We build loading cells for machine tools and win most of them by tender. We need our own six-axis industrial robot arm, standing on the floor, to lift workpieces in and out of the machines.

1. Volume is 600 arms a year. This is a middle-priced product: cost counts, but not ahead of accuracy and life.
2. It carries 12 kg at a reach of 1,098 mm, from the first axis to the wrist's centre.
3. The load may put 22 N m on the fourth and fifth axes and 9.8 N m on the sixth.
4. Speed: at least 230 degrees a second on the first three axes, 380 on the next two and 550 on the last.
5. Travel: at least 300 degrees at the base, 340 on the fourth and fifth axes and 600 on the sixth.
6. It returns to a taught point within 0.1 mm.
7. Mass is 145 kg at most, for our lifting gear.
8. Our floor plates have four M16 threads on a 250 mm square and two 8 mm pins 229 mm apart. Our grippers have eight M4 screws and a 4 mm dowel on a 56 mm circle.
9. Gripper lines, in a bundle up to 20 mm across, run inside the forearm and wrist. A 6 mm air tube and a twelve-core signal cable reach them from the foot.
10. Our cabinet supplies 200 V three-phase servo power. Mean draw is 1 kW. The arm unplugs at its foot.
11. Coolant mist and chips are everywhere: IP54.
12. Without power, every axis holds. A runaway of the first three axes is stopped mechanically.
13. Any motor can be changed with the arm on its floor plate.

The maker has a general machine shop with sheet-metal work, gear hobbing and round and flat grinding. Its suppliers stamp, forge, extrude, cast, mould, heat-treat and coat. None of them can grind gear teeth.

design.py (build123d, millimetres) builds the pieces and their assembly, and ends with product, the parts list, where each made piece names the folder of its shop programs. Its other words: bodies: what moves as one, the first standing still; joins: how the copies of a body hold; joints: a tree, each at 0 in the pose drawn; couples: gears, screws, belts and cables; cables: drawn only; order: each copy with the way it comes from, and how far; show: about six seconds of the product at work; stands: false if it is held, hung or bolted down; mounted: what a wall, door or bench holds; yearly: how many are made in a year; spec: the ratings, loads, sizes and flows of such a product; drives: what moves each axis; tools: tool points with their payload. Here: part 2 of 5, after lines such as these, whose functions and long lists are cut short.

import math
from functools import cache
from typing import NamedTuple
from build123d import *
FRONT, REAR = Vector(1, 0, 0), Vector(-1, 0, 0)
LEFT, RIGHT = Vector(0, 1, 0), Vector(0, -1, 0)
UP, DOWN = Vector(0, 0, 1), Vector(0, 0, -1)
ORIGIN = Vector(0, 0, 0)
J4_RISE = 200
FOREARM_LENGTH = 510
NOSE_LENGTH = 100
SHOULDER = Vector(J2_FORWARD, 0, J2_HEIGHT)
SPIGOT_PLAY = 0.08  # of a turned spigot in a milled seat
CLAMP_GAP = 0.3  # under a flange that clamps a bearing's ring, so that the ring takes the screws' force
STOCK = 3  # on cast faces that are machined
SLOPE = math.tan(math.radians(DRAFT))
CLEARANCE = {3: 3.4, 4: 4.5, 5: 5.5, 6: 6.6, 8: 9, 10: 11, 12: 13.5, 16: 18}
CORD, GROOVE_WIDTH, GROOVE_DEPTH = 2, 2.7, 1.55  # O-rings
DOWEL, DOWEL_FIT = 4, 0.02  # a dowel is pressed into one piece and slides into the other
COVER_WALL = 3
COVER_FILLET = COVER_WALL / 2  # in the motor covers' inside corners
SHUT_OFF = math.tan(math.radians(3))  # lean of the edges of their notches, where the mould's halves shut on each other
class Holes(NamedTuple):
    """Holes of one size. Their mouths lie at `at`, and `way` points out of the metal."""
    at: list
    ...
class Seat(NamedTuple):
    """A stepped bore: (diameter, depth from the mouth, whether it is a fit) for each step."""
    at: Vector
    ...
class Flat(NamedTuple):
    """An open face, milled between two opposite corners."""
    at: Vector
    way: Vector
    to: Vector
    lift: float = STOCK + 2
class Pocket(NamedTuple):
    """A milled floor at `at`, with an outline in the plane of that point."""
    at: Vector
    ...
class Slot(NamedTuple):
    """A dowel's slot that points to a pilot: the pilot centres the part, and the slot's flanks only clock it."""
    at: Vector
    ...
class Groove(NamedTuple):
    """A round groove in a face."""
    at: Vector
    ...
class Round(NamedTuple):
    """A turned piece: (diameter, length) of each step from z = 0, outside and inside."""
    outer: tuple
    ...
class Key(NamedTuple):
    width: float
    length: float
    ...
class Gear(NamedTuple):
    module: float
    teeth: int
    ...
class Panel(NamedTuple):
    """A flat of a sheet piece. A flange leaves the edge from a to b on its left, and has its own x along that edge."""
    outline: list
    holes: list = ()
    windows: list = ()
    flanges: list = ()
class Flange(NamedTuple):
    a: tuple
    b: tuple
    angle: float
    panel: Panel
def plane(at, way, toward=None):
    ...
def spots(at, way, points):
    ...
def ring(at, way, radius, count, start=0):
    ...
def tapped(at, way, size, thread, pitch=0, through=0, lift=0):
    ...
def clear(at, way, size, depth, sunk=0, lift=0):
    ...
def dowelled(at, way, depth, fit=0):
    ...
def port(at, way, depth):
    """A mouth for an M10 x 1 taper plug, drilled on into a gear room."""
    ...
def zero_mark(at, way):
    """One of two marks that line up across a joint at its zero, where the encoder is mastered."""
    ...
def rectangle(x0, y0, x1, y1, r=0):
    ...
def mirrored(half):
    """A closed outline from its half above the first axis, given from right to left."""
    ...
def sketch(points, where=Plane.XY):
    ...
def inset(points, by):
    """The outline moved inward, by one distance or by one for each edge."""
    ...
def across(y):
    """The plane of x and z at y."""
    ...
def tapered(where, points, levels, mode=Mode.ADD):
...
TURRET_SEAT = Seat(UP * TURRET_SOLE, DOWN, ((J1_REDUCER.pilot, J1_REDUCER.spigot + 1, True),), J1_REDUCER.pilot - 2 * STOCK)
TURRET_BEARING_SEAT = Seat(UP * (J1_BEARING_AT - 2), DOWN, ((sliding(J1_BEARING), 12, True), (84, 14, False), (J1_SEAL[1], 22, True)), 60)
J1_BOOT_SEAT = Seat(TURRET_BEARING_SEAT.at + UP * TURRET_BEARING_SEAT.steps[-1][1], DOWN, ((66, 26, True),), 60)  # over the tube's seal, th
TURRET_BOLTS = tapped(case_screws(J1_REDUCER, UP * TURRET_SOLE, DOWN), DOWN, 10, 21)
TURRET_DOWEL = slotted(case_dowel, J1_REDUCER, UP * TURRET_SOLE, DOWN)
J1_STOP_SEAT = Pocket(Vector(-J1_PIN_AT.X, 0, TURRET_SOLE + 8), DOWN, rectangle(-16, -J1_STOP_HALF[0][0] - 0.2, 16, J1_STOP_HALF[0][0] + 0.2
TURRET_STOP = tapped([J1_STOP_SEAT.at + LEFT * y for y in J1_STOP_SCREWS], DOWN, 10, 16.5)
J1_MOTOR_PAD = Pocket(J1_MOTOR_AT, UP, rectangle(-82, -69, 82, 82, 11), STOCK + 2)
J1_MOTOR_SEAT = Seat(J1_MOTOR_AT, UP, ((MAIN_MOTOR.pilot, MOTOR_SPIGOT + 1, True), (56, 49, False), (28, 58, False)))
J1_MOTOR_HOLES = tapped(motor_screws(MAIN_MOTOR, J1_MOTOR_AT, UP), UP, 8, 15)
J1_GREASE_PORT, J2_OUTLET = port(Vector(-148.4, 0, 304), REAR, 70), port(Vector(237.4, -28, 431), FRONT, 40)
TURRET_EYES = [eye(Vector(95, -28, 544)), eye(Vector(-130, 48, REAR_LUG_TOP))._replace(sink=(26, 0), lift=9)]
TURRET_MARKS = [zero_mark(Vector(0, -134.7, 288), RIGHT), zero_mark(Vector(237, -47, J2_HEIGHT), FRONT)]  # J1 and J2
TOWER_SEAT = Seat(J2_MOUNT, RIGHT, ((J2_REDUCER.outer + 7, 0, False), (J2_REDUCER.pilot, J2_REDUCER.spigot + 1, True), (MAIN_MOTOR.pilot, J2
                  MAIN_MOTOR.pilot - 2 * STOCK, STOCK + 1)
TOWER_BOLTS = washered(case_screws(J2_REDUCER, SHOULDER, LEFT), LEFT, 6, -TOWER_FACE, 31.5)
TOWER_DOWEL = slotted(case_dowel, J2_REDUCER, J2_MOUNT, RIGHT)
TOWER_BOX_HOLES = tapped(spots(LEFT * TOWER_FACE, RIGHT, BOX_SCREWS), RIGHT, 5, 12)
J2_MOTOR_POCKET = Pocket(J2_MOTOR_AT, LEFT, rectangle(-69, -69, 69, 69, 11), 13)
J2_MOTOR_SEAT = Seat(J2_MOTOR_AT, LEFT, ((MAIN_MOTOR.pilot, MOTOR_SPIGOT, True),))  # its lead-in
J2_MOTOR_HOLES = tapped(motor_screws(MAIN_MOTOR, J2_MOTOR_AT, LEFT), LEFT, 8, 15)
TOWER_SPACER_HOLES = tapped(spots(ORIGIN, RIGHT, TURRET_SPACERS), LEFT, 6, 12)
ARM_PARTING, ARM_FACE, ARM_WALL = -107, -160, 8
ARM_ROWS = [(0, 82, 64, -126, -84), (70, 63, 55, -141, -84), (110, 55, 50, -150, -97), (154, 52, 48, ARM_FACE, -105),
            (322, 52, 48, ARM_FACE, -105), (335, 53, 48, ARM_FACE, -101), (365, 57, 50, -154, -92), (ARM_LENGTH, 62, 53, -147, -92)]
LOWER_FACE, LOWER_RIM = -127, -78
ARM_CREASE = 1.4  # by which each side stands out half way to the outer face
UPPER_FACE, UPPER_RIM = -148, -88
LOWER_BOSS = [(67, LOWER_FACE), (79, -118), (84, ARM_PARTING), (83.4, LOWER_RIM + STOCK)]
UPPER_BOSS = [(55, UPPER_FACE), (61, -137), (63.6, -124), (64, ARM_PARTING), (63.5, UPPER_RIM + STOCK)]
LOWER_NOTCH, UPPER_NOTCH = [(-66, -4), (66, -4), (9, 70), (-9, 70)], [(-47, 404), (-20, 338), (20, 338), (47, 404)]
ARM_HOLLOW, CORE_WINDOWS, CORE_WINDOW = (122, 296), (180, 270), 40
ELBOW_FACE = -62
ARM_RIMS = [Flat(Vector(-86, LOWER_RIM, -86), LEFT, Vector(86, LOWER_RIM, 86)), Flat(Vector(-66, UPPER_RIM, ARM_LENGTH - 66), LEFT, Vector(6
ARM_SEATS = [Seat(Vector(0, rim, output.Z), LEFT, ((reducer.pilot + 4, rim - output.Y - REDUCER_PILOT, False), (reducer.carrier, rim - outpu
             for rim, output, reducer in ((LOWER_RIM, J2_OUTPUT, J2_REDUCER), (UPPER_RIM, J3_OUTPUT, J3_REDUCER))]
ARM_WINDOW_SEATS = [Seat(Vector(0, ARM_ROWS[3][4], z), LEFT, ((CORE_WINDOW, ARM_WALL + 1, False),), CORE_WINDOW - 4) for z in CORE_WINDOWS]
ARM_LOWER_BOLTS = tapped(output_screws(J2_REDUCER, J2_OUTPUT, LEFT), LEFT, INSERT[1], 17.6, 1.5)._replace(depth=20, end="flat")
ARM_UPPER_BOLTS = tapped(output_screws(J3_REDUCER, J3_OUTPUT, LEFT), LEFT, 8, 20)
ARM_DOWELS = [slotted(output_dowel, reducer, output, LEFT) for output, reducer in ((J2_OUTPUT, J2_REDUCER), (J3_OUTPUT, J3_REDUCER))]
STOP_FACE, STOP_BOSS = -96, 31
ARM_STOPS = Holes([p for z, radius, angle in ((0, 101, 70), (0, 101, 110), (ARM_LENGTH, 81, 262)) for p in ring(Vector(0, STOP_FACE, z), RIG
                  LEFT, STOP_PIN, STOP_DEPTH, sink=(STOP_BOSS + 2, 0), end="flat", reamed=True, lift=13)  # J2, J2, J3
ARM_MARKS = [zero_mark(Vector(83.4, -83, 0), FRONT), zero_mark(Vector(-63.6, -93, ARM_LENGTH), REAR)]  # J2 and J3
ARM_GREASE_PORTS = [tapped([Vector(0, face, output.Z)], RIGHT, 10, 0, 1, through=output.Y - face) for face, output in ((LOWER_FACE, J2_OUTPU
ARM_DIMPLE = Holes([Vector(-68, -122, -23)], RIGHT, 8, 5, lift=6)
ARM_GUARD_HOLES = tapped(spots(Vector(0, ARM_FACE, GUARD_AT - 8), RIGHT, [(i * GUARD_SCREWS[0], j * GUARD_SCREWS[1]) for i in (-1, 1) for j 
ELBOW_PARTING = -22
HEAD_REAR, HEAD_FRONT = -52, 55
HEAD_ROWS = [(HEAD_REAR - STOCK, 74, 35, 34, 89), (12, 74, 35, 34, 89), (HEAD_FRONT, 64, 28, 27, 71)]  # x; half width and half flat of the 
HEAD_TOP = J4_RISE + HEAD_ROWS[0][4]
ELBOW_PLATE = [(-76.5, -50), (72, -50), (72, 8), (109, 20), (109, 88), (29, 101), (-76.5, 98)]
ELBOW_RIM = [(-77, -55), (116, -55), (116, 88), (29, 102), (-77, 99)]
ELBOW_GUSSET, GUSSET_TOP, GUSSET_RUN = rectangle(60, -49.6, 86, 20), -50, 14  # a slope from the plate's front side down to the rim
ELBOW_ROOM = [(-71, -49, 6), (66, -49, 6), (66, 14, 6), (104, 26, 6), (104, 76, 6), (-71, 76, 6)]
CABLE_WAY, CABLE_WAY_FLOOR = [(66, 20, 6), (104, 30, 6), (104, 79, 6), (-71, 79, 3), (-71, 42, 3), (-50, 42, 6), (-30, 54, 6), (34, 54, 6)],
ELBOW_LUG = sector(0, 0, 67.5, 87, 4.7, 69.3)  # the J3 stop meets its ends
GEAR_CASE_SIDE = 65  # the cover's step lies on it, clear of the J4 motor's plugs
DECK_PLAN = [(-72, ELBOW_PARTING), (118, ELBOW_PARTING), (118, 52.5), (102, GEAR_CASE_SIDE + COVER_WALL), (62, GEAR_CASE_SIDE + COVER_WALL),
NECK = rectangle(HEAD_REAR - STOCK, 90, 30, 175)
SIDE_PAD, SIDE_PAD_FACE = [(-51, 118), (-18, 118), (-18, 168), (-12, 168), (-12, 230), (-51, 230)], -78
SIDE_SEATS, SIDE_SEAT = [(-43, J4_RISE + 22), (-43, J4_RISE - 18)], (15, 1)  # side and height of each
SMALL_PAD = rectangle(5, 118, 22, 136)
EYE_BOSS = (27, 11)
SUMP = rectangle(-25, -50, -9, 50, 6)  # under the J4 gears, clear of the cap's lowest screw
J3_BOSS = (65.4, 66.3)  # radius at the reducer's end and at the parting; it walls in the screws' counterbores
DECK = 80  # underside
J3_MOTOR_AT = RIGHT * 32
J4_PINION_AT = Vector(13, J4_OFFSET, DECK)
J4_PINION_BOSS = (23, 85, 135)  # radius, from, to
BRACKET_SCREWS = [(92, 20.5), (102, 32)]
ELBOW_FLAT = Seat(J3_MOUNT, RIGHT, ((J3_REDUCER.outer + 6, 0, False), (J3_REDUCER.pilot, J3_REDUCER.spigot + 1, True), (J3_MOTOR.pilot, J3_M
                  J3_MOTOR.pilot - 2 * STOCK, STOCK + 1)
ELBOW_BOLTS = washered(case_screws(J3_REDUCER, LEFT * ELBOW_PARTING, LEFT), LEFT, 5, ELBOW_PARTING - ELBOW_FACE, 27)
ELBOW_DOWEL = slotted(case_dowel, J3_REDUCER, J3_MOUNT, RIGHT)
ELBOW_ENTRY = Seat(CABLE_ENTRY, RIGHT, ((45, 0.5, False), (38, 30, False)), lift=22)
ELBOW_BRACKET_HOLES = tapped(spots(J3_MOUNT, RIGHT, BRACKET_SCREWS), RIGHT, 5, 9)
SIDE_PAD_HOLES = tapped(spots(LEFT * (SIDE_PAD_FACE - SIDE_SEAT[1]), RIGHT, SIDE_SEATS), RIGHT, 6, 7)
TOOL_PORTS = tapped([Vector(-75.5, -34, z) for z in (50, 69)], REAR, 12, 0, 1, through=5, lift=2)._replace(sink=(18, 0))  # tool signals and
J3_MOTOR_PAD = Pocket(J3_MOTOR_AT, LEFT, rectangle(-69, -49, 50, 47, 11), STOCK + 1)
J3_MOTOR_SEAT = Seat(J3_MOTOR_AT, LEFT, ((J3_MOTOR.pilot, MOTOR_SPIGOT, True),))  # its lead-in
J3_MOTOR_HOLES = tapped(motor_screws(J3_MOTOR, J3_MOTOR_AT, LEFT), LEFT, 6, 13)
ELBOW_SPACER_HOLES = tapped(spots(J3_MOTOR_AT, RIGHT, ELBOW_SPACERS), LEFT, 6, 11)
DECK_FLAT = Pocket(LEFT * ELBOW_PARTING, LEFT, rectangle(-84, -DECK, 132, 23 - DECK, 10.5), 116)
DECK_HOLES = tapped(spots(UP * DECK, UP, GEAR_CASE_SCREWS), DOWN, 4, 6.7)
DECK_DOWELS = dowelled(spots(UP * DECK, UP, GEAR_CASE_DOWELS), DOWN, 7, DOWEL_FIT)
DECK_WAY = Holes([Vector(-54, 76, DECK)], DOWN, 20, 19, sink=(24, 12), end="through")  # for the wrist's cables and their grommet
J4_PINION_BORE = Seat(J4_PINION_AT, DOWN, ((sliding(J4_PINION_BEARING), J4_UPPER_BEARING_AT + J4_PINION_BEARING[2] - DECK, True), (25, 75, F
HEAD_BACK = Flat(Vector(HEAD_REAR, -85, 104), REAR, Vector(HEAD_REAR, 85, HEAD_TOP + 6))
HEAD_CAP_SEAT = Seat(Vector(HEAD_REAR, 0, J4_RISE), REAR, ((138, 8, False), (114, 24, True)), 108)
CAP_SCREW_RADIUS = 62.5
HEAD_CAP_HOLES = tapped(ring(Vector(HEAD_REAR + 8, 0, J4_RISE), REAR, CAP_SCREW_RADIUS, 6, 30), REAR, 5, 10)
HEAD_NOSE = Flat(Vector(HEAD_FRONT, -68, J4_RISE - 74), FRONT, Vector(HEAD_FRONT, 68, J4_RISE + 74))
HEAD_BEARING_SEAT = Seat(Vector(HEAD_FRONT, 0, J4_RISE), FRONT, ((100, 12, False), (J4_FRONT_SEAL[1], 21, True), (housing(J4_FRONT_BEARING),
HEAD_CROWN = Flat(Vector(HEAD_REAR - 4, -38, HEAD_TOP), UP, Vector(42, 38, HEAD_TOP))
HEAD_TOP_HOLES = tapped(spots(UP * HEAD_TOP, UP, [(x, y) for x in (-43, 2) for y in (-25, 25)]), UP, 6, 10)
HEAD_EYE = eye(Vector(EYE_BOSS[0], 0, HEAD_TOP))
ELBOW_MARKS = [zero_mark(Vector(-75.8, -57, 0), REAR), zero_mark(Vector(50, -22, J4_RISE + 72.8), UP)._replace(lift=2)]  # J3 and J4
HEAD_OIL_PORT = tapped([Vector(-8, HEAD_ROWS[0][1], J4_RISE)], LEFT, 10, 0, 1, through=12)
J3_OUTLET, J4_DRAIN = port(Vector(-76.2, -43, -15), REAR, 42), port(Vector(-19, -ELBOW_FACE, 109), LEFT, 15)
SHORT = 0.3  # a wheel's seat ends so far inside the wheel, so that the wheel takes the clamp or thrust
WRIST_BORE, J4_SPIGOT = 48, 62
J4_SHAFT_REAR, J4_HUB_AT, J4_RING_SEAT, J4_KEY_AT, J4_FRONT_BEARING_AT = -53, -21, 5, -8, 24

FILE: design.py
J4_SHAFT = Round(((J4_REAR_SEAL[0], 10), (J4_REAR_BEARING[0], J4_RING_SEAT - J4_SHAFT_REAR - 10), (slip(J4_FRONT_BEARING), 29), (J4_FRONT_SEAL[0], 10), (98, 12), (J4_SPIGOT - SPIGOT_PLAY, 4)),
                 ((WRIST_BORE, 113),))
J4_FLANGE_FACE = J4_SHAFT.length - J4_SHAFT.outer[-1][1]
J4_SHAFT_THREAD = (60, 2, 10, 23)  # size, pitch, from, to
J4_KEY = Key(6, 22, J4_REAR_BEARING[0])  # a small key, for the shaft's wall is thin
J4_SHAFT_KEYWAY = keyway(J4_KEY, J4_KEY_AT - J4_SHAFT_REAR)
J4_SCREW_RADIUS = 42
J4_SHAFT_HOLES = clear(ring(UP * (J4_FLANGE_FACE - 12), DOWN, J4_SCREW_RADIUS, 8, 22.5), DOWN, 6, 12, 6.5)
J4_SHAFT_DOWEL = dowelled(ring(UP * J4_FLANGE_FACE, UP, J4_SCREW_RADIUS, 1), UP, 8, -DOWEL_FIT)
J4_CAP = Round(((137, 8), (HEAD_CAP_SEAT.steps[1][0] - SPIGOT_PLAY, 27)), ((J4_REAR_SEAL[1], 8.5), (82, 12.5), (housing(J4_REAR_BEARING), 10), (73, 4)))  # the seal lies outside nut and bearing
J4_CAP_GROOVE = (J4_CAP.outer[1][0] - 2 * GROOVE_DEPTH, 14, 14 + GROOVE_WIDTH)  # diameter, from, to
J4_CAP_HOLES = clear(ring(ORIGIN, DOWN, CAP_SCREW_RADIUS, 6, 30), DOWN, 5, 8, 4)

# J4 cable guide: it stands still in the turning shaft, and has the cap's frame. The wrist's cables twist freely between a clip behind it and one in the forearm
WRIST_SLEEVE = 20
CLIP_BAND, CLIP_RISE, CLIP_SCREW = 0.8, 12.3, 18.5  # P-clip: its band; from its foot to the bundle's axis; from there to its screw, whose washer passes the loop
LANE_ANGLE, LANE_RADIUS = -51, 11.5  # where the cables come in and lie; the rest of the bore is for the tool's lines
CLIP_RADIUS, CLIP_POST = 47.5, 18
GUIDE_TUBE, GUIDE_WALL, GUIDE_DRAFT = (WRIST_BORE - 1.4, 128), 1.7, 0.55  # outside at the root, length
GUIDE_RIM, GUIDE_FLANGE = 113, 2
GUIDE_DISH, GUIDE_BELL, GUIDE_LIP = (40, 5), 4, 1.2  # radius and depth; the bell mouth's radius on the shaft's side; that of the tip
GUIDE_SCREWS = ring(ORIGIN, UP, math.hypot(CLIP_RADIUS, CLIP_SCREW), 3, LANE_ANGLE + math.degrees(math.atan2(CLIP_SCREW, CLIP_RADIUS)))  # the clip's post is the first
CAP_GUIDE_HOLES = tapped(GUIDE_SCREWS, DOWN, 5, 9.5)
GUIDE_HOLES = clear([p + DOWN * GUIDE_FLANGE for p in GUIDE_SCREWS], DOWN, 5, GUIDE_FLANGE)

# elbow motor cover and cable bracket
ELBOW_COVER = [(-77, ELBOW_PARTING + 0.3), (116, ELBOW_PARTING + 0.3), (114.4, 56), (102, GEAR_CASE_SIDE + COVER_WALL), (64, GEAR_CASE_SIDE + COVER_WALL, COVER_FILLET), (53, 88), (50, 116), (-70, 116), (-74, 108)]  # in plan
ELBOW_COVER_SIDE = [(ELBOW_PARTING + 0.3, -56), (108, -53.5), (116, -49), (116, 73), (108, 77), (ELBOW_PARTING + 0.3, DECK - 0.5)]  # y, z
ELBOW_NOTCH_END = [(111.1, 52), (98.5, GEAR_CASE_SIDE + 0.2), (60, GEAR_CASE_SIDE + 0.2), (44, 82), (-18, 82), (-32, 87), (-66, 87)]  # the deck roofs it
ELBOW_COVER_NOTCH = [*ELBOW_NOTCH_END, *[(x + math.copysign(SHUT_OFF, x) * (y - ELBOW_PARTING), ELBOW_PARTING) for x, y in (ELBOW_NOTCH_END[-1], ELBOW_NOTCH_END[0])]]
ELBOW_BRACKET = Panel([(87.5, 15, 3), (120, 15, 3), (142, 36), (110, 36), (108, 37), (99, 37), (85, 28, 2)], [(x, z, CLEARANCE[5]) for x, z in BRACKET_SCREWS],
                      flanges=[Flange((110, 36), (142, 36), 50, Panel([(0, 0), (32, 0), (46, 44, 4), (14, 44, 4)], windows=[rectangle(15, 28, 19, 37, 1.5), rectangle(31, 28, 35, 37, 1.5)]))])

# ---------------------------------------------------------------- forearm; its origin lies on J4, over J3
FOREARM_REAR, FOREARM_END = HEAD_FRONT + 1, 368
FOREARM_FLAT, FOREARM_WALL = -103, 5
# x, height of the top, y and z of the round side's edge, y of its crown
FOREARM_ROWS = [(FOREARM_REAR - STOCK - 1, 52, -34, 50.5, -55), (90, 56, -72, 53, -91), (168, 56, -84, 54.5, -106), (333, 56, -84, 54.5, -106), (FOREARM_END + STOCK + 1, 51, -82, 49.5, -106)]
TUBE_SIDE = (54, 24, 25)  # half width, half flat of the side and of the top
TUBE_OPENING = [(252, 70), (282, -18), (380, -18), (380, 70)]
PARTITION = (-31, -26)  # between motors and tool lines
SIDE_JOINT, SIDE_COVER_END = -86, 357
FLANGE_ROOT = 3  # radius under the front flange
SIDE_WINDOW, SIDE_COVER_HOLLOW = rectangle(104, -30, 130, 30, 12), (143, 341)
GASKET_THICKNESS, GASKET_GAP = 1.5, 1  # foam, squeezed down to the height of four rings
COVER_JOINT = SIDE_JOINT - GASKET_GAP
COVER_LAND = 1  # least height of the cover's rim, where its round side runs out on the joint
MOTOR_WALL, SIDE_RIB = 343, (130, 142)
WRIST_MOTOR_Z = 23
WRIST_PINIONS = [Vector(0, -81, HYPOID_OFFSET), Vector(0, -83, -HYPOID_OFFSET)]  # J5, J6
WRIST_MOTORS = [Vector(MOTOR_WALL, p.Y + math.sqrt((WRIST_PINION.radius + WRIST_WHEEL.radius) ** 2 - (WRIST_MOTOR_Z - HYPOID_OFFSET) ** 2), math.copysign(WRIST_MOTOR_Z, p.Z)) for p in WRIST_PINIONS]
INNER_BOLTS, OUTER_BOLT = mirrored([(-29, 42), (-34, 14)]), [(-95.5, 0)]
BEAM_DOWELS = [(-35, 28), (-35, -28)]
SIDE_SCREWS = [*mirrored([(sum(SIDE_RIB) / 2, 13)]), *mirrored([(348, 10)])]
FOREARM_BACK = Flat(Vector(FOREARM_REAR, -64, -54), REAR, Vector(FOREARM_REAR, 56, 54))
FOREARM_SEAT = Seat(FRONT * FOREARM_REAR, REAR, ((J4_SPIGOT, 5, True), (WRIST_BORE, 19, False)), WRIST_BORE - 6)
FOREARM_BOLTS = tapped(ring(FRONT * FOREARM_REAR, REAR, J4_SCREW_RADIUS, 8, 22.5), REAR, 6, 12)
FOREARM_SHAFT_DOWEL = dowelled(ring(FRONT * FOREARM_REAR, REAR, J4_SCREW_RADIUS, 1), REAR, 7, DOWEL_FIT)
FOREARM_MARK = zero_mark(Vector(62, -22, 52.6), UP)._replace(lift=2)
FOREARM_FACE = Flat(Vector(FOREARM_END, -105, -53), FRONT, Vector(FOREARM_END, -16, 53))
FOREARM_MOTOR_SEATS = [Seat(Vector(FOREARM_END, p.Y, p.Z), FRONT, ((WRIST_MOTOR.pilot, FOREARM_END - MOTOR_WALL + 0.5, True),)) for p in WRIST_MOTORS]
# A wrist motor has two screws, across its flange. The inner is sunk in the joint's face; the outer goes on into the beam and clamps a corner of the joint
INNER_CORNERS, OUTER_CORNERS = zip(*[ring(seat.at, FRONT, WRIST_MOTOR.circle / 2, 2, math.copysign(45, -seat.at.Z)) for seat in FOREARM_MOTOR_SEATS])
FOREARM_MOTOR_HOLES = clear(INNER_CORNERS, FRONT, 4, FOREARM_END - MOTOR_WALL, 7)
FOREARM_CORNER_HOLES = clear(OUTER_CORNERS, FRONT, 4, FOREARM_END - MOTOR_WALL)
FOREARM_INNER_HOLES = tapped(spots(FRONT * FOREARM_END, FRONT, INNER_BOLTS), FRONT, 6, 16)
FOREARM_OUTER_HOLE = clear(spots(FRONT * FOREARM_END, FRONT, OUTER_BOLT), FRONT, 6, FOREARM_END - SIDE_COVER_END)
FOREARM_DOWELS = dowelled(spots(FRONT * FOREARM_END, FRONT, BEAM_DOWELS), FRONT, 7, -DOWEL_FIT)
FOREARM_SIDE = Pocket(LEFT * SIDE_JOINT, RIGHT, rectangle(60, -66, SIDE_COVER_END - FLANGE_ROOT, 66, 11), STOCK + 2)
FOREARM_RIM = Pocket(LEFT * SIDE_JOINT, RIGHT, rectangle(SIDE_COVER_END - 24, -66, SIDE_COVER_END, 66, 11), 19, FLANGE_ROOT)
MOTOR_FACE = Pocket(LEFT * PARTITION[0], RIGHT, rectangle(MOTOR_WALL - 22, -49.3, MOTOR_WALL, 49.3, 5.2), PARTITION[0] - SIDE_JOINT + 1)
FOREARM_SIDE_HOLES = tapped(spots(LEFT * SIDE_JOINT, RIGHT, SIDE_SCREWS), RIGHT, 4, 6.9)
FOREARM_CABLE_HOLE = Holes([Vector(117, PARTITION[0], -17)], RIGHT, 24, PARTITION[1] - PARTITION[0] + 0.5, end="flat")
FOREARM_CLIP_AT, CLIP_RIB = Vector(228, PARTITION[1], 8), (14, 5)  # the foot of the cables' clip; width and height of the rib behind it
FOREARM_CLIP_HOLE = tapped([FOREARM_CLIP_AT + Vector(0, PARTITION[0] - PARTITION[1] - CLIP_RIB[1], -CLIP_SCREW)], RIGHT, 5, 0, through=PARTITION[1] - PARTITION[0] + CLIP_RIB[1])
FOREARM_ACCESS = Holes([Vector(FOREARM_CLIP_AT.X, TUBE_SIDE[0], FOREARM_CLIP_AT.Z - CLIP_SCREW)], LEFT, 14, FOREARM_WALL + 1, end="through", lift=1)  # for the clip's screw
SIDE_COVER_FLAT = Flat(Vector(70, COVER_JOINT, -56), LEFT, Vector(SIDE_COVER_END + 5, COVER_JOINT, 56))
SIDE_COVER_NOTCH = Pocket(Vector(SIDE_COVER_END, -101, 0), LEFT, rectangle(-8.5, -5.5, 9, 5.5, 3.2), COVER_JOINT + 101)  # over the beam's outer screw
SIDE_COVER_RELIEF = Pocket(Vector(SIDE_COVER_END, SIDE_JOINT - FLANGE_ROOT, 0), LEFT, rectangle(-FLANGE_ROOT, -56, 6, 56, 3.2), FLANGE_ROOT - GASKET_GAP)  # over the flange's root
SIDE_COVER_HOLES = clear(spots(LEFT * FOREARM_FLAT, RIGHT, SIDE_SCREWS), RIGHT, 4, COVER_JOINT - FOREARM_FLAT, 7)
GASKET_RING = (4, 8)
GASKET = Panel(mirrored([(SIDE_COVER_END - FLANGE_ROOT, 47, 2), (333, 51), (168, 51), (136, 43), (92, 26, 6)]), [(x, z, GASKET_RING[1]) for x, z in SIDE_SCREWS],
               [mirrored([(SIDE_COVER_HOLLOW[1], 44, 4), (168, 44), (SIDE_COVER_HOLLOW[0], 36, 4)])])

# ---------------------------------------------------------------- wrist beam; its origin is the wrist's centre
BEAM_REAR = FOREARM_END - FOREARM_LENGTH
BEAM_HALF, BEAM_NOSE, BEAM_PARTING = 50, 54, -76
BEAM_STEPS = (-127, -119)
BEAM_PLAN = [(-160, -112), (-160, -19), (BEAM_STEPS[0] - 0.6, -19), (BEAM_STEPS[0], -43, 3), (BEAM_STEPS[1] - 0.4, -43, 2), (BEAM_STEPS[1], -58, 5), (-110, -61, 8), (60, -61), (60, -112)]
BEAM_BEVELS = [(-160, 21, -84), (-137, 21, -84), (-115, 26, -86), (0, 26, -86)]  # x, half flat of the side, y at the top
BEVEL_KNEE = (-96, 36)  # y, z: at the rear it follows the forearm's round side
BEAM_BOSS = [(60, 56), (-15, 56), (-55, 26)]
BEAM_BOSS_FACE = -54
COVER_TILT = 8
J5_COVER_PLANE = plane(RIGHT * 94, Vector(math.sin(math.radians(COVER_TILT)), -math.cos(math.radians(COVER_TILT)), 0))
J5_BEARING_AT = -56
MOTOR_PINION = Round(((14, 13), (WRIST_PINION.outside, 8 + WRIST_PINION.width)))  # the motor's pinion is cut on a sleeve
WRIST_GEARS_AT = MOTOR_WALL + WRIST_MOTOR.shoulder + MOTOR_PINION.length - WRIST_PINION.width - FOREARM_LENGTH
SPUR_ROOM, KEEPER_LENGTH = 18, 9
THRUST_AT, THRUST_LENGTH = BEAM_REAR + SPUR_ROOM + KEEPER_LENGTH, 4 * WRIST_PINION_BEARING[2]  # two tandem pairs, face to face
PINION_NEEDLES_END = -36
BEAM_BACK = Flat(Vector(BEAM_REAR, -105, -53), REAR, Vector(BEAM_REAR, -17, 53))
KEEPER_THREAD = 32
BEAM_SPUR_ROOMS = [Seat(Vector(BEAM_REAR, p.Y, p.Z), REAR, ((d, SPUR_ROOM, False),)) for group, d in ((WRIST_PINIONS, KEEPER_THREAD + 0.5), (WRIST_MOTORS, 16)) for p in group]
BEAM_PINION_BORES = Holes([p + FRONT * (BEAM_REAR + SPUR_ROOM) for p in WRIST_PINIONS], REAR, sliding(WRIST_PINION_BEARING), KEEPER_LENGTH + THRUST_LENGTH, end="flat", reamed=True)
BEAM_KEEPER_THREADS = Holes(BEAM_PINION_BORES.at, REAR, KEEPER_THREAD, KEEPER_LENGTH + 1, KEEPER_LENGTH + 1, 1, end="flat")
BEAM_NEEDLE_SEATS = Holes(BEAM_PINION_BORES.at, REAR, cup_seat(PINION_NEEDLES, light=True), PINION_NEEDLES_END - BEAM_REAR - SPUR_ROOM, end="flat", reamed=True)
BEAM_TUNNELS = Holes(BEAM_PINION_BORES.at, REAR, PINION_NEEDLES[1] + 1, BEAM_NEEDLE_SEATS.depth - PINION_NEEDLES[2] - 1)  # the drill's cone leads the cup in
BEAM_PINION_WAYS = Holes(BEAM_PINION_BORES.at, REAR, 17, BEAM_NEEDLE_SEATS.depth + 13, end="through")
BEAM_OUTER_HOLE = tapped(spots(FRONT * BEAM_REAR, FRONT, OUTER_BOLT), REAR, 6, 16)
BEAM_CORNER_HOLES = tapped([p + REAR * FOREARM_LENGTH for p in OUTER_CORNERS], REAR, 4, 13.5)
BEAM_DOWEL_HOLES = dowelled(spots(FRONT * BEAM_REAR, FRONT, BEAM_DOWELS), REAR, 8, DOWEL_FIT)
BEAM_INNER_BOLTS = clear(spots(FRONT * BEAM_STEPS[0], FRONT, INNER_BOLTS), FRONT, 6, BEAM_STEPS[0] - BEAM_REAR, 4, lift=1)
BEAM_BEARING_SEAT = Seat(LEFT * BEAM_BOSS_FACE, LEFT, ((112, 0, False), (sliding(J5_BEARING), BEAM_BOSS_FACE - J5_BEARING_AT + J5_BEARING[2], True), (72, 52, False)), 64, STOCK + 1)
SEAL_RING_RADIUS = 45  # of its screws
BEAM_RING_HOLES = tapped(ring(LEFT * BEAM_BOSS_FACE, LEFT, SEAL_RING_RADIUS, 8, 22.5), LEFT, 3, 7)
BEAM_PORTS = [*[port(Vector(x, -79, -BEAM_HALF - 0.4), DOWN, 20) for x in (-15, 15)], port(Vector(BEAM_REAR + SPUR_ROOM / 2, -70, -BEAM_HALF - 0.4), DOWN, 62)]  # hypoids; both spur rooms
BEAM_MARK = zero_mark(Vector(0, -64, -BEAM_HALF - 0.1), DOWN)
BEAM_COVER_FLAT = Flat(J5_COVER_PLANE.from_local_coords((-76, -54)), J5_COVER_PLANE.z_dir, J5_COVER_PLANE.from_local_coords((60, 54)))
J5_COVER_SCREWS = ring(ORIGIN, UP, 43.5, 8)
BEAM_COVER_HOLES = tapped([J5_COVER_PLANE.from_local_coords(p) for p in J5_COVER_SCREWS], J5_COVER_PLANE.z_dir, 4, 8.5)

# J5 gear cover: its outline at the joint and at the face
J5_COVER_BASE = mirrored([(53, 14, 30), (42, 36, 30), (21, 49), (-23, 49), (-54, 26), (-54.5, 18)])
J5_COVER_TOP = mirrored([(51, 13.5, 29), (40.5, 34.5, 29), (20, 47), (-5, 45), (-30, 26), (-32, 18)])
J5_COVER_EDGE, J5_COVER_HEIGHT = 4, 10
J5_COVER_JOINT = Flat(Vector(-58, -52, 0), DOWN, Vector(58, 52, 0))
J5_COVER_RECESS = Seat(ORIGIN, DOWN, ((68, 6, False),))
J5_COVER_HOLES = clear([p + UP * J5_COVER_HEIGHT for p in J5_COVER_SCREWS], UP, 4, J5_COVER_HEIGHT, 7)
J5_COVER_GROOVE = Groove(ORIGIN, DOWN, 74, 74 + 2 * GROOVE_WIDTH, GROOVE_DEPTH)

# motor pinion, pinion keeper, J5 seal ring, hub and cross shaft
MOTOR_PINION_NECK = (7.3, MOTOR_PINION.outer[0][1], MOTOR_PINION.length - WRIST_PINION.width)  # the hob runs out in it: diameter, from, to
MOTOR_PINION_SEAT = Seat(ORIGIN, DOWN, ((WRIST_MOTOR.key.shaft, WRIST_MOTOR.tip - WRIST_MOTOR.shoulder + 1.5, True),))
MOTOR_PINION_HOLE = clear([ORIGIN], DOWN, WRIST_MOTOR.end_screw, MOTOR_PINION.length)
MOTOR_PINION_KEYWAY = WRIST_MOTOR.key_at - WRIST_MOTOR.shoulder + WRIST_MOTOR.key.length / 2 + 0.3  # its length; the broach's chips lie beyond it
KM0, KM1, KM12 = (10, 18, 4, 13.5, 3, 2), (12, 22, 4, 17, 3, 2), (60, 80, 11, 73, 7, 3)  # DIN 981: thread, outside, width, face, width and depth of the slots
KEEPER, KEEPER_HEXAGON = Round(((KEEPER_THREAD, KEEPER_LENGTH),), ((19, KEEPER_LENGTH),)), 19
WRIST_SPACER_LENGTH = THRUST_AT - KM0[2] - WRIST_GEARS_AT - WRIST_WHEEL.width
WRIST_SPACER = Round(((14.5, WRIST_SPACER_LENGTH),), ((10.1, WRIST_SPACER_LENGTH),))
SEAL_RING = Round(((99, 5.5 - CLAMP_GAP), (J5_BEARING[1] - SPIGOT_PLAY, 2 + CLAMP_GAP)), ((J5_SEAL[1], J5_SEAL[2]), (67, 1.5)))
SEAL_RING_HOLES = clear(ring(ORIGIN, DOWN, SEAL_RING_RADIUS, 8, 22.5), DOWN, 3, SEAL_RING.outer[0][1], 3)
WRIST_JOINT, HUB_SCREW_RADIUS, RING_SCREW_RADIUS = -40, 45, 20
HUB = Round(((79.96, 1.5), (99, 7.5), (J5_SEAL[0], 8.5), (slip(J5_BEARING), 10.7)), ((sliding(CROSS_BEARING), 12.5), (26, 8.7), (sliding(CROSS_BEARING), CROSS_BEARING[2])))
HUB_AT = WRIST_JOINT + HUB.outer[0][1]
HUB_END = HUB.length - HUB_AT
NEEDLE_AT = HUB_END + 0.7
HUB_FLANGE_HOLES = clear(ring(UP * 9, UP, HUB_SCREW_RADIUS, 8)[1:], UP, 4, HUB.outer[1][1], 4.3)  # none in front, where the J6 gear room lies
HUB_END_HOLES = tapped(ring(UP * HUB.length, UP, RING_SCREW_RADIUS, 6), UP, 4, 9)
HUB_DOWEL_ANGLE, RING_DOWEL_ANGLE = 112.5, 30
HUB_FLANGE_DOWEL = dowelled(ring(UP * 9, UP, HUB_SCREW_RADIUS, 1, HUB_DOWEL_ANGLE), UP, HUB.outer[1][1], -DOWEL_FIT)._replace(end="through")
HUB_END_DOWELS = dowelled(ring(UP * HUB.length, UP, RING_SCREW_RADIUS, 2, RING_DOWEL_ANGLE), UP, 8, -DOWEL_FIT)  # they carry the torque of J5
HUB_SPACER = Round(((21, HUB.bore[1][1]),), ((17.1, HUB.bore[1][1]),))
BEVEL_KEY, BEVEL_KEY_AT, CROSS_NUT_AT = Key(4, 10, 20), 7.2, 93
CROSS_SPLINE, CROSS_NECK = Gear(0.5, 30, 16.3, 0), (13.5, 38, 44.5)  # the hob runs out in the neck: diameter, from, to
SPLINE_PLAY = 0.03  # of a tooth in its space: the J6 wheel slides on by hand, its nut clamps it, and oil-proof retaining compound fills the play
CROSS_SHAFT = Round(((24, 1.5), (BEVEL_KEY.shaft + 0.03, 11.3), (journal(CROSS_BEARING), 25.2), (CROSS_SPLINE.outside, CROSS_NECK[2] - CROSS_NECK[1] + CROSS_SPLINE.width), (12, 6.2)))
CROSS_SHAFT_AT, CROSS_SHAFT_THREAD = -30.5, (12, 1, 62.3, CROSS_SHAFT.length)
CROSS_KEYWAY = keyway(BEVEL_KEY, BEVEL_KEY_AT)
J5_PITCH_PLANE = Pos(0, 0, -WRIST_PINIONS[0].Y - J5_HYPOID.pinion / 2)
J6_PITCH_PLANE = Pos(0, 0, -WRIST_PINIONS[1].Y + J6_HYPOID.pinion / 2) * Rot(180, 0, 0)
J5_RING_FACE, J6_WHEEL_FACE, J6_WHEEL_BACK = 73.7, 90.3, 94.3  # the faces lie inside the teeth
J6_PULLER_HOLES = tapped(ring(UP * J6_WHEEL_BACK, UP, 19, 2), UP, 4, 0, through=J6_WHEEL_BACK - J6_WHEEL_FACE)
J5_RING_HOLES = clear(ring(UP * J5_RING_FACE, UP, RING_SCREW_RADIUS, 6), UP, 4, J5_RING_FACE - HUB_END - CLAMP_GAP, 4)
J5_RING_DOWEL = dowelled(ring(UP * J5_RING_FACE, UP, RING_SCREW_RADIUS, 1, RING_DOWEL_ANGLE), UP, J5_RING_HOLES.depth, DOWEL_FIT)._replace(end="through")
J5_RING_SLOT = Slot(*ring(UP * J5_RING_FACE, UP, RING_SCREW_RADIUS, 1, RING_DOWEL_ANGLE + 180), UP, UP * J5_RING_FACE)  # for the second dowel
WRIST_PINION_SHANK = ((WRIST_WHEEL.bore - 0.01, WRIST_WHEEL.width + 1 - SHORT), (KM0[0], WRIST_SPACER_LENGTH - 1 + KM0[2]), (journal(WRIST_PINION_BEARING), THRUST_LENGTH),
                      (PINION_NEEDLES[0] - 0.01, PINION_NEEDLES_END + 1 - THRUST_AT - THRUST_LENGTH))
WRIST_PINION_HEAD = 21  # length
WRIST_PINION_THREAD = tapped([ORIGIN], DOWN, 4, 10)

# ---------------------------------------------------------------- wrist housing; its origin is the wrist's centre
WRIST_CASE, WRIST_CASE_FACE = mirrored([(56, 50), (-21, 50), (-50, 21)]), -24
WRIST_PLATE = mirrored([(51, 15), (20, 51), (6, 51), (-17, 43), (-53, 17)])  # y, z
WRIST_PLATE_X = (52, 61)
WRIST_BARREL = [(0, 17), (34, 17, 3), (41, 28, 6), (41, 56), (0, 56)]
WRIST_RIB, WRIST_RIB_Z = [(-21, -26), (-14, -15), (54, -12), (54, -26)], (38, 48)
WRIST_EAR, WRIST_EAR_Y = [(36, 34), (53, 34), (53, 51), (47, 51), (36, 44)], (6, 20)
J6_BEARING_AT, J6_INNER_SEAL_AT = 57, 21
BACKING_THICKNESS = 2  # ground on both faces, to 0.01
NOSE_SCREWS = mirrored([(46, 10), (14, 45.5), (-46, 12)])
WRIST_JOINT_FACE = Seat(LEFT * WRIST_JOINT, RIGHT, ((102, 0, False), (80, 6.5, True)), lift=16)
WRIST_JOINT_FLAT = Pocket(LEFT * WRIST_JOINT, RIGHT, rectangle(-64, -64, WRIST_PLATE_X[0] - 1, 64, 11), STOCK + 2)
BEVEL_GROOVE = Groove(LEFT * WRIST_JOINT, RIGHT, 60, 80, 11.5)
WRIST_SHAFT_ROOM = Holes([LEFT * WRIST_JOINT], RIGHT, 26, 10.5, end="flat")

WRIST_HUB_HOLES = tapped(ring(LEFT * WRIST_JOINT, RIGHT, HUB_SCREW_RADIUS, 8)[1:], RIGHT, 4, 8)
WRIST_HUB_DOWEL = Slot(*ring(LEFT * WRIST_JOINT, RIGHT, HUB_SCREW_RADIUS, 1, HUB_DOWEL_ANGLE), RIGHT, LEFT * WRIST_JOINT)
WRIST_MARK = zero_mark(Vector(0, -32, -50), DOWN)
WRIST_PORTS = [port(Vector(-50, -32, 14), REAR, 16), port(Vector(17, -32, -50), DOWN, 16)]  # the bevels' oil is filled up to the first and drained by the second
WRIST_FRONT = Flat(Vector(WRIST_PLATE_X[1], -56, -52), FRONT, Vector(WRIST_PLATE_X[1], 52, 52))
WRIST_J6_SEAT = Seat(FRONT * WRIST_PLATE_X[1], FRONT, ((82, WRIST_PLATE_X[1] - J6_BEARING_AT + BACKING_THICKNESS, True), (74, 31, False), (J6_INNER_SEAL[1], WRIST_PLATE_X[1] - J6_INNER_SEAL_AT, True), (55, 45, False)), 46)
WRIST_NOSE_HOLES = tapped(spots(FRONT * WRIST_PLATE_X[1], FRONT, NOSE_SCREWS), FRONT, 3, 5.5)

# J6 nose and tool flange
NOSE_AT = J6_BEARING_AT + CLAMP_GAP
NOSE = Round(((81.96, 4), (114, 7 - CLAMP_GAP), (85, 20), (79, 4)), ((sliding(J6_BEARING), J6_BEARING[2] - CLAMP_GAP), (71, 20), (J6_SEAL[1], 7)))
NOSE_HOLES = clear(spots(UP * (11 - CLAMP_GAP), UP, NOSE_SCREWS), UP, 3, NOSE.outer[1][1], 3.5)
NOSE_MARK = zero_mark(Vector(NOSE.outer[2][0] / 2, 0, 25), FRONT)
BACKING_RING = Panel(rectangle(-40.9, -40.9, 40.9, 40.9, 40.9), [(0, 0, 70.5)])  # the J6 bearing's shoulder, for the bevel gear must pass the housing's own
FLANGE_AT = 62.3
TOOL_FLANGE = Round(((slip(J6_BEARING), J6_BEARING_AT + J6_BEARING[2] - FLANGE_AT), (J6_SEAL[0], NOSE_LENGTH - J6_BEARING_AT - J6_BEARING[2])), ((WRIST_BORE, NOSE_LENGTH - FLANGE_AT),))
TOOL_CIRCLE, FLANGE_SCREW_RADIUS = 56, 27.6
TOOL_HOLES = tapped(ring(UP * TOOL_FLANGE.length, UP, TOOL_CIRCLE / 2, 8, 22.5), UP, 4, 8)
TOOL_DOWEL = dowelled(ring(UP * TOOL_FLANGE.length, UP, TOOL_CIRCLE / 2, 1), UP, 7)
FLANGE_MARK = zero_mark(Vector(J6_SEAL[0] / 2, 0, TOOL_FLANGE.length - 3.5), FRONT)
FLANGE_SCREWS = [p for k, p in enumerate(ring(ORIGIN, UP, FLANGE_SCREW_RADIUS, 8, 9)) if k % 4]  # off the tool's grid, so that its dowel enters none
FLANGE_HOLES = clear([p + UP * TOOL_FLANGE.length for p in FLANGE_SCREWS], UP, 3, TOOL_FLANGE.length, 8)
J6_BEVEL_HOLES = tapped([p + UP * (FLANGE_AT - CLAMP_GAP) for p in FLANGE_SCREWS], UP, 3, 7)


# ================================================================ castings, as poured and as machined
def pedestal_shell(wall, top, mode):
    """The cone with its four flats, drawn in by a wall."""
    with BuildPart() as shell:
        lean = (CONE_FOOT - CONE_TOP) / (CONE_HEIGHT - FOOT_HEIGHT)
        add(spun([(0, -STOCK), (CONE_FOOT + lean * (FOOT_HEIGHT + STOCK) - wall, -STOCK), (CONE_TOP + lean * (CONE_HEIGHT - top) - wall, top, 5), (0, top)]))
        tapered(Plane.XY.offset, inset(PEDESTAL_FLATS, [wall, wall, wall, wall + 4 * bool(wall)]), [(-STOCK - 1, 0), (top + 1, [6, 4.5, 6, 4.5 * (not wall)])], Mode.INTERSECT)
    add(shell.part, mode=mode)


@cache
def pedestal_body():
    with BuildPart() as pedestal:
        foot = mirrored([*FOOT_QUARTER, *[(-x, y, r) for x, y, r in FOOT_QUARTER[::-1]]])
        drafted(Plane.XY.offset, foot, -STOCK, FOOT_HEIGHT, parting=-STOCK)
        pedestal_shell(0, CONE_HEIGHT, Mode.ADD)
        add(spun([(0, DECK_UNDERSIDE), (115, DECK_UNDERSIDE), (115, CONE_HEIGHT), (111.4, CONE_HEIGHT, 3), (111, PEDESTAL_TOP + STOCK), (0, PEDESTAL_TOP + STOCK)]))  # collar under the reducer
        r, foot = J1_PIN_BOSS
        add(spun([(0, foot), (r, foot), (r - SLOPE * (CONE_HEIGHT - foot), CONE_HEIGHT), (0, CONE_HEIGHT)], FRONT * J1_PIN_AT.X))
        drafted(Plane.XY.offset, rectangle(-10, 100, 10, 116.4), 210, 227, parting=210)  # pad of the grease outlet
        drafted(Plane.XY.offset, rectangle(CONNECTOR_FACE.X - 6, -64, -100, 64, 4), FOOT_HEIGHT - 1, 204, parting=FOOT_HEIGHT)  # connector box
    return pedestal.part


@cache
def pedestal_casting():
    with BuildPart() as pedestal:
        add(pedestal_body())
        pedestal_shell(PEDESTAL_WALL, DECK_UNDERSIDE, Mode.SUBTRACT)
        with Locations((0, 0, PEDESTAL_TOP)):
            Cylinder(DECK_HOLE / 2, 60, mode=Mode.SUBTRACT)
        w, h = CONNECTOR_WINDOW
        extrude(sketch(rectangle(-w / 2, -h / 2, w / 2, h / 2, 8), plane(CONNECTOR_FACE, REAR)), 30, both=True, mode=Mode.SUBTRACT)
    return pedestal.part


def make_pedestal():
    with BuildPart() as pedestal:
        add(pedestal_casting())
        machine(PEDESTAL_SOLE, PEDESTAL_CROWN, PEDESTAL_BACK, PEDESTAL_SEAT)
        machine(ANCHOR_HOLES, PEDESTAL_LOCATORS, PEDESTAL_BOLTS, PEDESTAL_DOWEL, PEDESTAL_PLATE_HOLES)
        machine(PEDESTAL_STOP, GREASE_WAY, J1_OUTLET, PEDESTAL_MARK)
    return pedestal.part


@cache
def turret_casting():
    parting = TURRET_SOLE - STOCK
    with BuildPart() as turret:
        add(spun([(0, parting), *SKIRT, (0, SKIRT[-1][1])]))
        add(spun(COLLAR))
        extrude(sketch([(18, 348), (80, 348), (80, 380), (15, 380)], Plane.YZ), 70, both=True, mode=Mode.SUBTRACT)  # room for the J1 motor
        drafted(Plane.XY.offset, rectangle(-68, J1_MOTOR_AT.Y - 68, 68, J1_MOTOR_AT.Y + 68, 18), parting, J1_MOTOR_AT.Z + STOCK, parting=parting)
        drafted(Plane.XY.offset, REAR_LUG, parting, REAR_LUG_TOP, parting=parting)
        drafted(Plane.XY.offset, SKIRT_PAD, parting, SKIRT_PAD_TOP, parting=parting)
        drafted(across, TOWER, TOWER_FACE + TOWER_RELIEF, 0, parting=0)
        tapered(Plane.XY.offset, TOWER_FOOT, TOWER_FOOT_LEVELS)
        for outline, face in (*[(pad, TOWER_FACE) for pad in TOWER_PADS], (TOWER_LUG, LUG_FACE)):
            drafted(across, outline, face, -20, parting=0)
        add(spun([(0, 0), (82.2, 0), (81, STOCK - TOWER_FACE), (0, STOCK - TOWER_FACE)], SHOULDER, RIGHT))
        seat, roof = J1_REDUCER.pilot / 2 - STOCK, TURRET_SOLE + J1_REDUCER.spigot - 1
        add(spun([(0, parting), (seat, parting), (seat, roof), (J1_GEAR_ROOM, roof), (J1_GEAR_ROOM, J1_BEARING_AT - 2, 2), (30, J1_BEARING_AT - 2), (30, 370), (0, 370)]), mode=Mode.SUBTRACT)
        add(spun([(0, 302), (25, 302, 4), (25, 360), (0, 360)], LEFT * J1_MOTOR_AT.Y), mode=Mode.SUBTRACT)  # room for the pinion
        extrude(sketch(MOTOR_BLOCK_POCKET, Plane.XY.offset(parting)), 48, UP, mode=Mode.SUBTRACT)
        add(spun([(0, -10), (TOWER_SEAT.cored / 2, -10), (TOWER_SEAT.cored / 2 - 80 * SLOPE, 70), (0, 70)], SHOULDER, RIGHT), mode=Mode.SUBTRACT)
        drafted(plane(J2_MOTOR_AT, LEFT).offset, inset(J2_MOTOR_POCKET.outline, 2), STOCK, STOCK + 12, parting=STOCK + 12, mode=Mode.SUBTRACT)
    return turret.part


def make_turret():
    with BuildPart() as turret:
        add(turret_casting())
        machine(TURRET_UNDERSIDE, TURRET_SEAT, TURRET_BEARING_SEAT, J1_BOOT_SEAT, TURRET_BOLTS, TURRET_DOWEL, J1_STOP_SEAT, TURRET_STOP)
        machine(J1_MOTOR_PAD, J1_MOTOR_SEAT, J1_MOTOR_HOLES, J1_GREASE_PORT, *TURRET_EYES)
        machine(TOWER_SEAT, TOWER_BOLTS, TOWER_DOWEL, TOWER_BOX_HOLES, *TURRET_MARKS)
        machine(J2_MOTOR_POCKET, J2_MOTOR_SEAT, J2_MOTOR_HOLES, TOWER_SPACER_HOLES, J2_OUTLET)
    return turret.part


def arm_section(z, wide, face, outer, inner):
    side = [(face, outer), ((face + wide) / 2 + ARM_CREASE, (outer + ARM_PARTING) / 2), (wide, ARM_PARTING), (wide - 0.06 * (inner - ARM_PARTING), inner)]
    return sketch([*side, *[(-x, y) for x, y in side[::-1]]], Plane.XY.offset(z))


def arm_row(z):
    """The arm's sizes at a height between two rows."""
    below, above = next(rows for rows in zip(ARM_ROWS, ARM_ROWS[1:]) if z <= rows[1][0])
    return [a + (b - a) * (z - below[0]) / (above[0] - below[0]) for a, b in zip(below, above)]


@cache
def arm_room(wall=ARM_WALL):
    with BuildPart() as room:
        levels = (ARM_HOLLOW[0] - ARM_WALL + wall, ARM_ROWS[3][0], ARM_HOLLOW[1] + ARM_WALL - wall)
        rows = [(z, wide - wall, face - wall, outer + wall, inner - wall) for z, wide, face, outer, inner in map(arm_row, levels)]
        loft([sketch([(wide, inner, 6), (-wide, inner, 6), (-face, outer, 14), (face, outer, 14)], Plane.XY.offset(z)) for z, wide, face, outer, inner in rows], ruled=True)
    return room.part


@cache
def arm_casting():
    with BuildPart() as arm:
        loft([arm_section(*row) for row in ARM_ROWS], ruled=True)
        for notch, face in ((LOWER_NOTCH, LOWER_FACE), (UPPER_NOTCH, UPPER_FACE)):
            tapered(across, notch, [(face, 0), (face - 20, -4)], Mode.SUBTRACT)
        for boss, seat in zip((LOWER_BOSS, UPPER_BOSS), ARM_SEATS):
            add(spun([(0, boss[0][1]), *boss, (0, boss[-1][1])], UP * seat.at.Z, LEFT))
            floor = max(STOCK - seat.steps[-1][1], ARM_PARTING - seat.at.Y)
            add(spun([(0, floor), (seat.cored / 2 - 1, floor, 2), (seat.cored / 2, 10), (0, 10)], seat.at, LEFT), mode=Mode.SUBTRACT)
        for at in ARM_STOPS.at:
            add(spun([(0, -10), (STOP_BOSS / 2, -10), (STOP_BOSS / 2 - 0.3, 2), (0, 2)], at, LEFT))
        add(arm_room(), mode=Mode.SUBTRACT)
        for seat in ARM_WINDOW_SEATS:
            with Locations(plane(seat.at, LEFT)):
                Cylinder(seat.cored / 2, 2 * ARM_WALL + 4, mode=Mode.SUBTRACT)
    return arm.part


def make_lower_arm():
    with BuildPart() as arm:
        add(arm_casting())
        machine(*ARM_RIMS, *ARM_SEATS, *ARM_WINDOW_SEATS)
        machine(ARM_LOWER_BOLTS, ARM_UPPER_BOLTS, *ARM_DOWELS, ARM_STOPS)
        machine(*ARM_GREASE_PORTS, ARM_GUARD_HOLES, ARM_DIMPLE, *ARM_MARKS)
    return arm.part


def head_section(x, side, side_flat, top_flat, top):
    return sketch(mirrored([(side, side_flat), (top_flat, top), (-top_flat, top), (-side, side_flat)]), plane(Vector(x, 0, J4_RISE), FRONT))


@cache
def elbow_casting():
    with BuildPart() as elbow:
        loft([head_section(*row) for row in HEAD_ROWS], ruled=True)
        extrude(head_section(*HEAD_ROWS[-1]), STOCK, FRONT)
        x, r = EYE_BOSS
        top = [(HEAD_REAR - STOCK, -34), (12, -34), (12, -r), (x + r, -r, r), (x + r, r, r), (12, r), (12, 34), (HEAD_REAR - STOCK, 34)]
        extrude(sketch(top, Plane.XY.offset(HEAD_TOP + STOCK)), 16, DOWN)  # equipment face and eye boss
        drafted(across, NECK, ELBOW_FACE, ELBOW_PARTING, -ELBOW_FACE, parting=ELBOW_PARTING)
        half, height = SIDE_SEAT[0] / 2, SIDE_SEAT[1]
        seats = [(rectangle(x - half, z - half, x + half, z + half), SIDE_PAD_FACE - height, SIDE_PAD_FACE) for x, z in SIDE_SEATS]
        for outline, face, foot in ((SIDE_PAD, SIDE_PAD_FACE, ELBOW_FACE + 4), *seats, (SMALL_PAD, ELBOW_FACE - 3, ELBOW_FACE + 3), (ELBOW_PLATE, ELBOW_FACE, ELBOW_PARTING - 6),
                                    (ELBOW_LUG, LUG_FACE, ELBOW_PARTING - 6), (ELBOW_RIM, ELBOW_PARTING - 8, ELBOW_PARTING)):
            drafted(across, outline, face, foot, parting=foot)
        tapered(across, ELBOW_GUSSET, [(GUSSET_TOP, [0.5, GUSSET_RUN + 1, 0.5, 0.5]), (ELBOW_PARTING - 7, 0)])
        add(spun([(0, ELBOW_FACE - STOCK), (J3_BOSS[0], ELBOW_FACE - STOCK), (J3_BOSS[1], ELBOW_PARTING), (0, ELBOW_PARTING)], ORIGIN, LEFT))  # boss of the reducer
        with BuildPart() as deck:
            extrude(sketch(DECK_PLAN, Plane.XY.offset(DECK - STOCK)), 30, UP)
            drafted(across, ELBOW_RIM, ELBOW_PARTING, 95, parting=ELBOW_PARTING, mode=Mode.INTERSECT)
        add(deck.part)
        r, foot, top = J4_PINION_BOSS
        add(spun(rectangle(0, foot - DECK, r, top - DECK), J4_PINION_AT))
        extrude(sketch(ELBOW_ROOM, across(J3_MOTOR_AT.Y + STOCK)), 8, LEFT, mode=Mode.SUBTRACT)
        extrude(sketch(CABLE_WAY, across(CABLE_WAY_FLOOR)), ELBOW_PARTING - CABLE_WAY_FLOOR + 1, LEFT, mode=Mode.SUBTRACT)
        add(spun([(0, -70), (ELBOW_FLAT.cored / 2, -70), (ELBOW_FLAT.cored / 2, -20), (0, -20)], ORIGIN, LEFT), mode=Mode.SUBTRACT)
        rear, front = HEAD_CAP_SEAT.cored / 2, HEAD_BEARING_SEAT.cored / 2
        add(spun([(0, -60), (rear, -60), (rear, -29), (64, -26, 4), (64, 4, 4), (58, 21, 3), (front, 21), (front, 62), (0, 62)], UP * J4_RISE, FRONT), mode=Mode.SUBTRACT)
        extrude(sketch(SUMP, Plane.XY.offset(DECK + 16)), 80, UP, mode=Mode.SUBTRACT)
    return elbow.part


def make_elbow_housing():
    with BuildPart() as elbow:
        add(elbow_casting())
        machine(ELBOW_FLAT, ELBOW_BOLTS, ELBOW_DOWEL, ELBOW_ENTRY, ELBOW_BRACKET_HOLES, SIDE_PAD_HOLES)
        machine(J3_MOTOR_PAD, J3_MOTOR_SEAT, J3_MOTOR_HOLES, ELBOW_SPACER_HOLES, HEAD_OIL_PORT, J3_OUTLET, J4_DRAIN)
        machine(DECK_FLAT, DECK_HOLES, DECK_DOWELS, DECK_WAY, J4_PINION_BORE, TOOL_PORTS, *ELBOW_MARKS)
        machine(HEAD_BACK, HEAD_CAP_SEAT, HEAD_CAP_HOLES, HEAD_NOSE, HEAD_BEARING_SEAT, HEAD_CROWN, HEAD_TOP_HOLES, HEAD_EYE)
    return elbow.part


def forearm_section(x, top, edge_y, edge_z, crown, wall=0):
    """An octagon about J4 whose right side swells round the motors."""
    side, side_flat, top_flat = TUBE_SIDE
    half = [(edge_y + 0.6 * wall, edge_z - wall), (1 - top_flat, top - wall), (top_flat - 0.4 * wall, top - wall), (side - wall, side_flat - 0.4 * wall), (side - wall + side_flat * SLOPE, 0)]
    points = [Vector(x, y, z) for y, z in mirrored(half)]
    edges = [Edge.make_line(a, b) for a, b in zip(points, points[1:])]
    return Face(Wire([*edges, Edge.make_three_point_arc(points[-1], (x, crown + wall, 0), points[0])]))


@cache
def forearm_skin(wall=0):
    with BuildPart() as skin:
        loft([forearm_section(*row, wall) for row in FOREARM_ROWS], ruled=True)
        split(bisect_by=across(FOREARM_FLAT + wall), keep=Keep.BOTTOM)
    return skin.part


def forearm_room(x0, y0, x1, y1):
    with BuildPart() as room:
        add(forearm_skin(FOREARM_WALL))
        extrude(sketch(rectangle(x0, y0, x1, y1, 4)), 60, both=True, mode=Mode.INTERSECT)
    return room.part


@cache
def forearm_casting():
    with BuildPart() as forearm:
        add(forearm_skin())
        extrude(sketch(TUBE_OPENING), 60, both=True, mode=Mode.SUBTRACT)
        extrude(sketch(rectangle(60, -120, SIDE_COVER_END - 2, SIDE_JOINT - STOCK)), 60, both=True, mode=Mode.SUBTRACT)
        add(forearm_room(FOREARM_REAR + 18, PARTITION[1], TUBE_OPENING[1][0] + 3, 70), mode=Mode.SUBTRACT)
        add(forearm_room(100, SIDE_JOINT + 5, SIDE_RIB[1] + 10, PARTITION[0]), mode=Mode.SUBTRACT)
        add(forearm_room(SIDE_RIB[1] - 5, -120, MOTOR_WALL - 2, PARTITION[0]), mode=Mode.SUBTRACT)
        extrude(sketch(SIDE_WINDOW, across(SIDE_JOINT)), 8, both=True, mode=Mode.SUBTRACT)
        extrude(sketch(rectangle(SIDE_RIB[0], -41, SIDE_RIB[1], 41), across(SIDE_JOINT + 1)), 12, LEFT)
        extrude(sketch(rectangle(SIDE_RIB[0], -37, SIDE_RIB[1], 37), across(SIDE_JOINT - STOCK)), 5, LEFT)
        (wide, high), x = CLIP_RIB, FOREARM_CLIP_AT.X
        extrude(sketch(rectangle(x - wide / 2, PARTITION[0] - high, x + wide / 2, PARTITION[0] + 1, 1)), FOREARM_ROWS[2][1] - 2, both=True)
        add(spun([(0, 40), (FOREARM_SEAT.cored / 2, 40), (FOREARM_SEAT.cored / 2, 80), (0, 80)], ORIGIN, FRONT), mode=Mode.SUBTRACT)
        add(spun([(0, 200), (-PARTITION[1] - 0.5, 200), (-PARTITION[1] - 0.5, 380), (0, 380)], ORIGIN, FRONT), mode=Mode.SUBTRACT)  # trough for the tool lines
        drafted(Plane.XY.offset, rectangle(FOREARM_REAR - STOCK, -120, FOREARM_END + STOCK, 70), -60, 0, 60, parting=0, mode=Mode.INTERSECT)
    return forearm.part

def make_forearm():
    with BuildPart() as forearm:
        add(forearm_casting())
        machine(FOREARM_BACK, FOREARM_SEAT, FOREARM_BOLTS, FOREARM_SHAFT_DOWEL, FOREARM_MARK)
        machine(FOREARM_SIDE, FOREARM_RIM, MOTOR_FACE, FOREARM_SIDE_HOLES, FOREARM_CABLE_HOLE, FOREARM_CLIP_HOLE, FOREARM_ACCESS)
        machine(FOREARM_FACE, *FOREARM_MOTOR_SEATS, FOREARM_MOTOR_HOLES, FOREARM_CORNER_HOLES, FOREARM_INNER_HOLES, FOREARM_OUTER_HOLE, FOREARM_DOWELS)
    return forearm.part


@cache
def side_cover_casting():
    with BuildPart() as cover:
        add(forearm_skin())
        extrude(sketch(rectangle(60, -120, SIDE_COVER_END - 0.5, COVER_JOINT)), 60, both=True, mode=Mode.INTERSECT)
        add(forearm_room(SIDE_COVER_HOLLOW[0], -120, SIDE_COVER_HOLLOW[1], 0), mode=Mode.SUBTRACT)
        extrude([face.moved(Pos(RIGHT * COVER_LAND)) for face in cover.faces().group_by(Axis.Y)[-1]], COVER_LAND + STOCK, LEFT)
    return cover.part


def make_forearm_cover():
    with BuildPart() as cover:
        add(side_cover_casting())
        machine(SIDE_COVER_FLAT, SIDE_COVER_RELIEF, SIDE_COVER_NOTCH, SIDE_COVER_HOLES)
    return cover.part
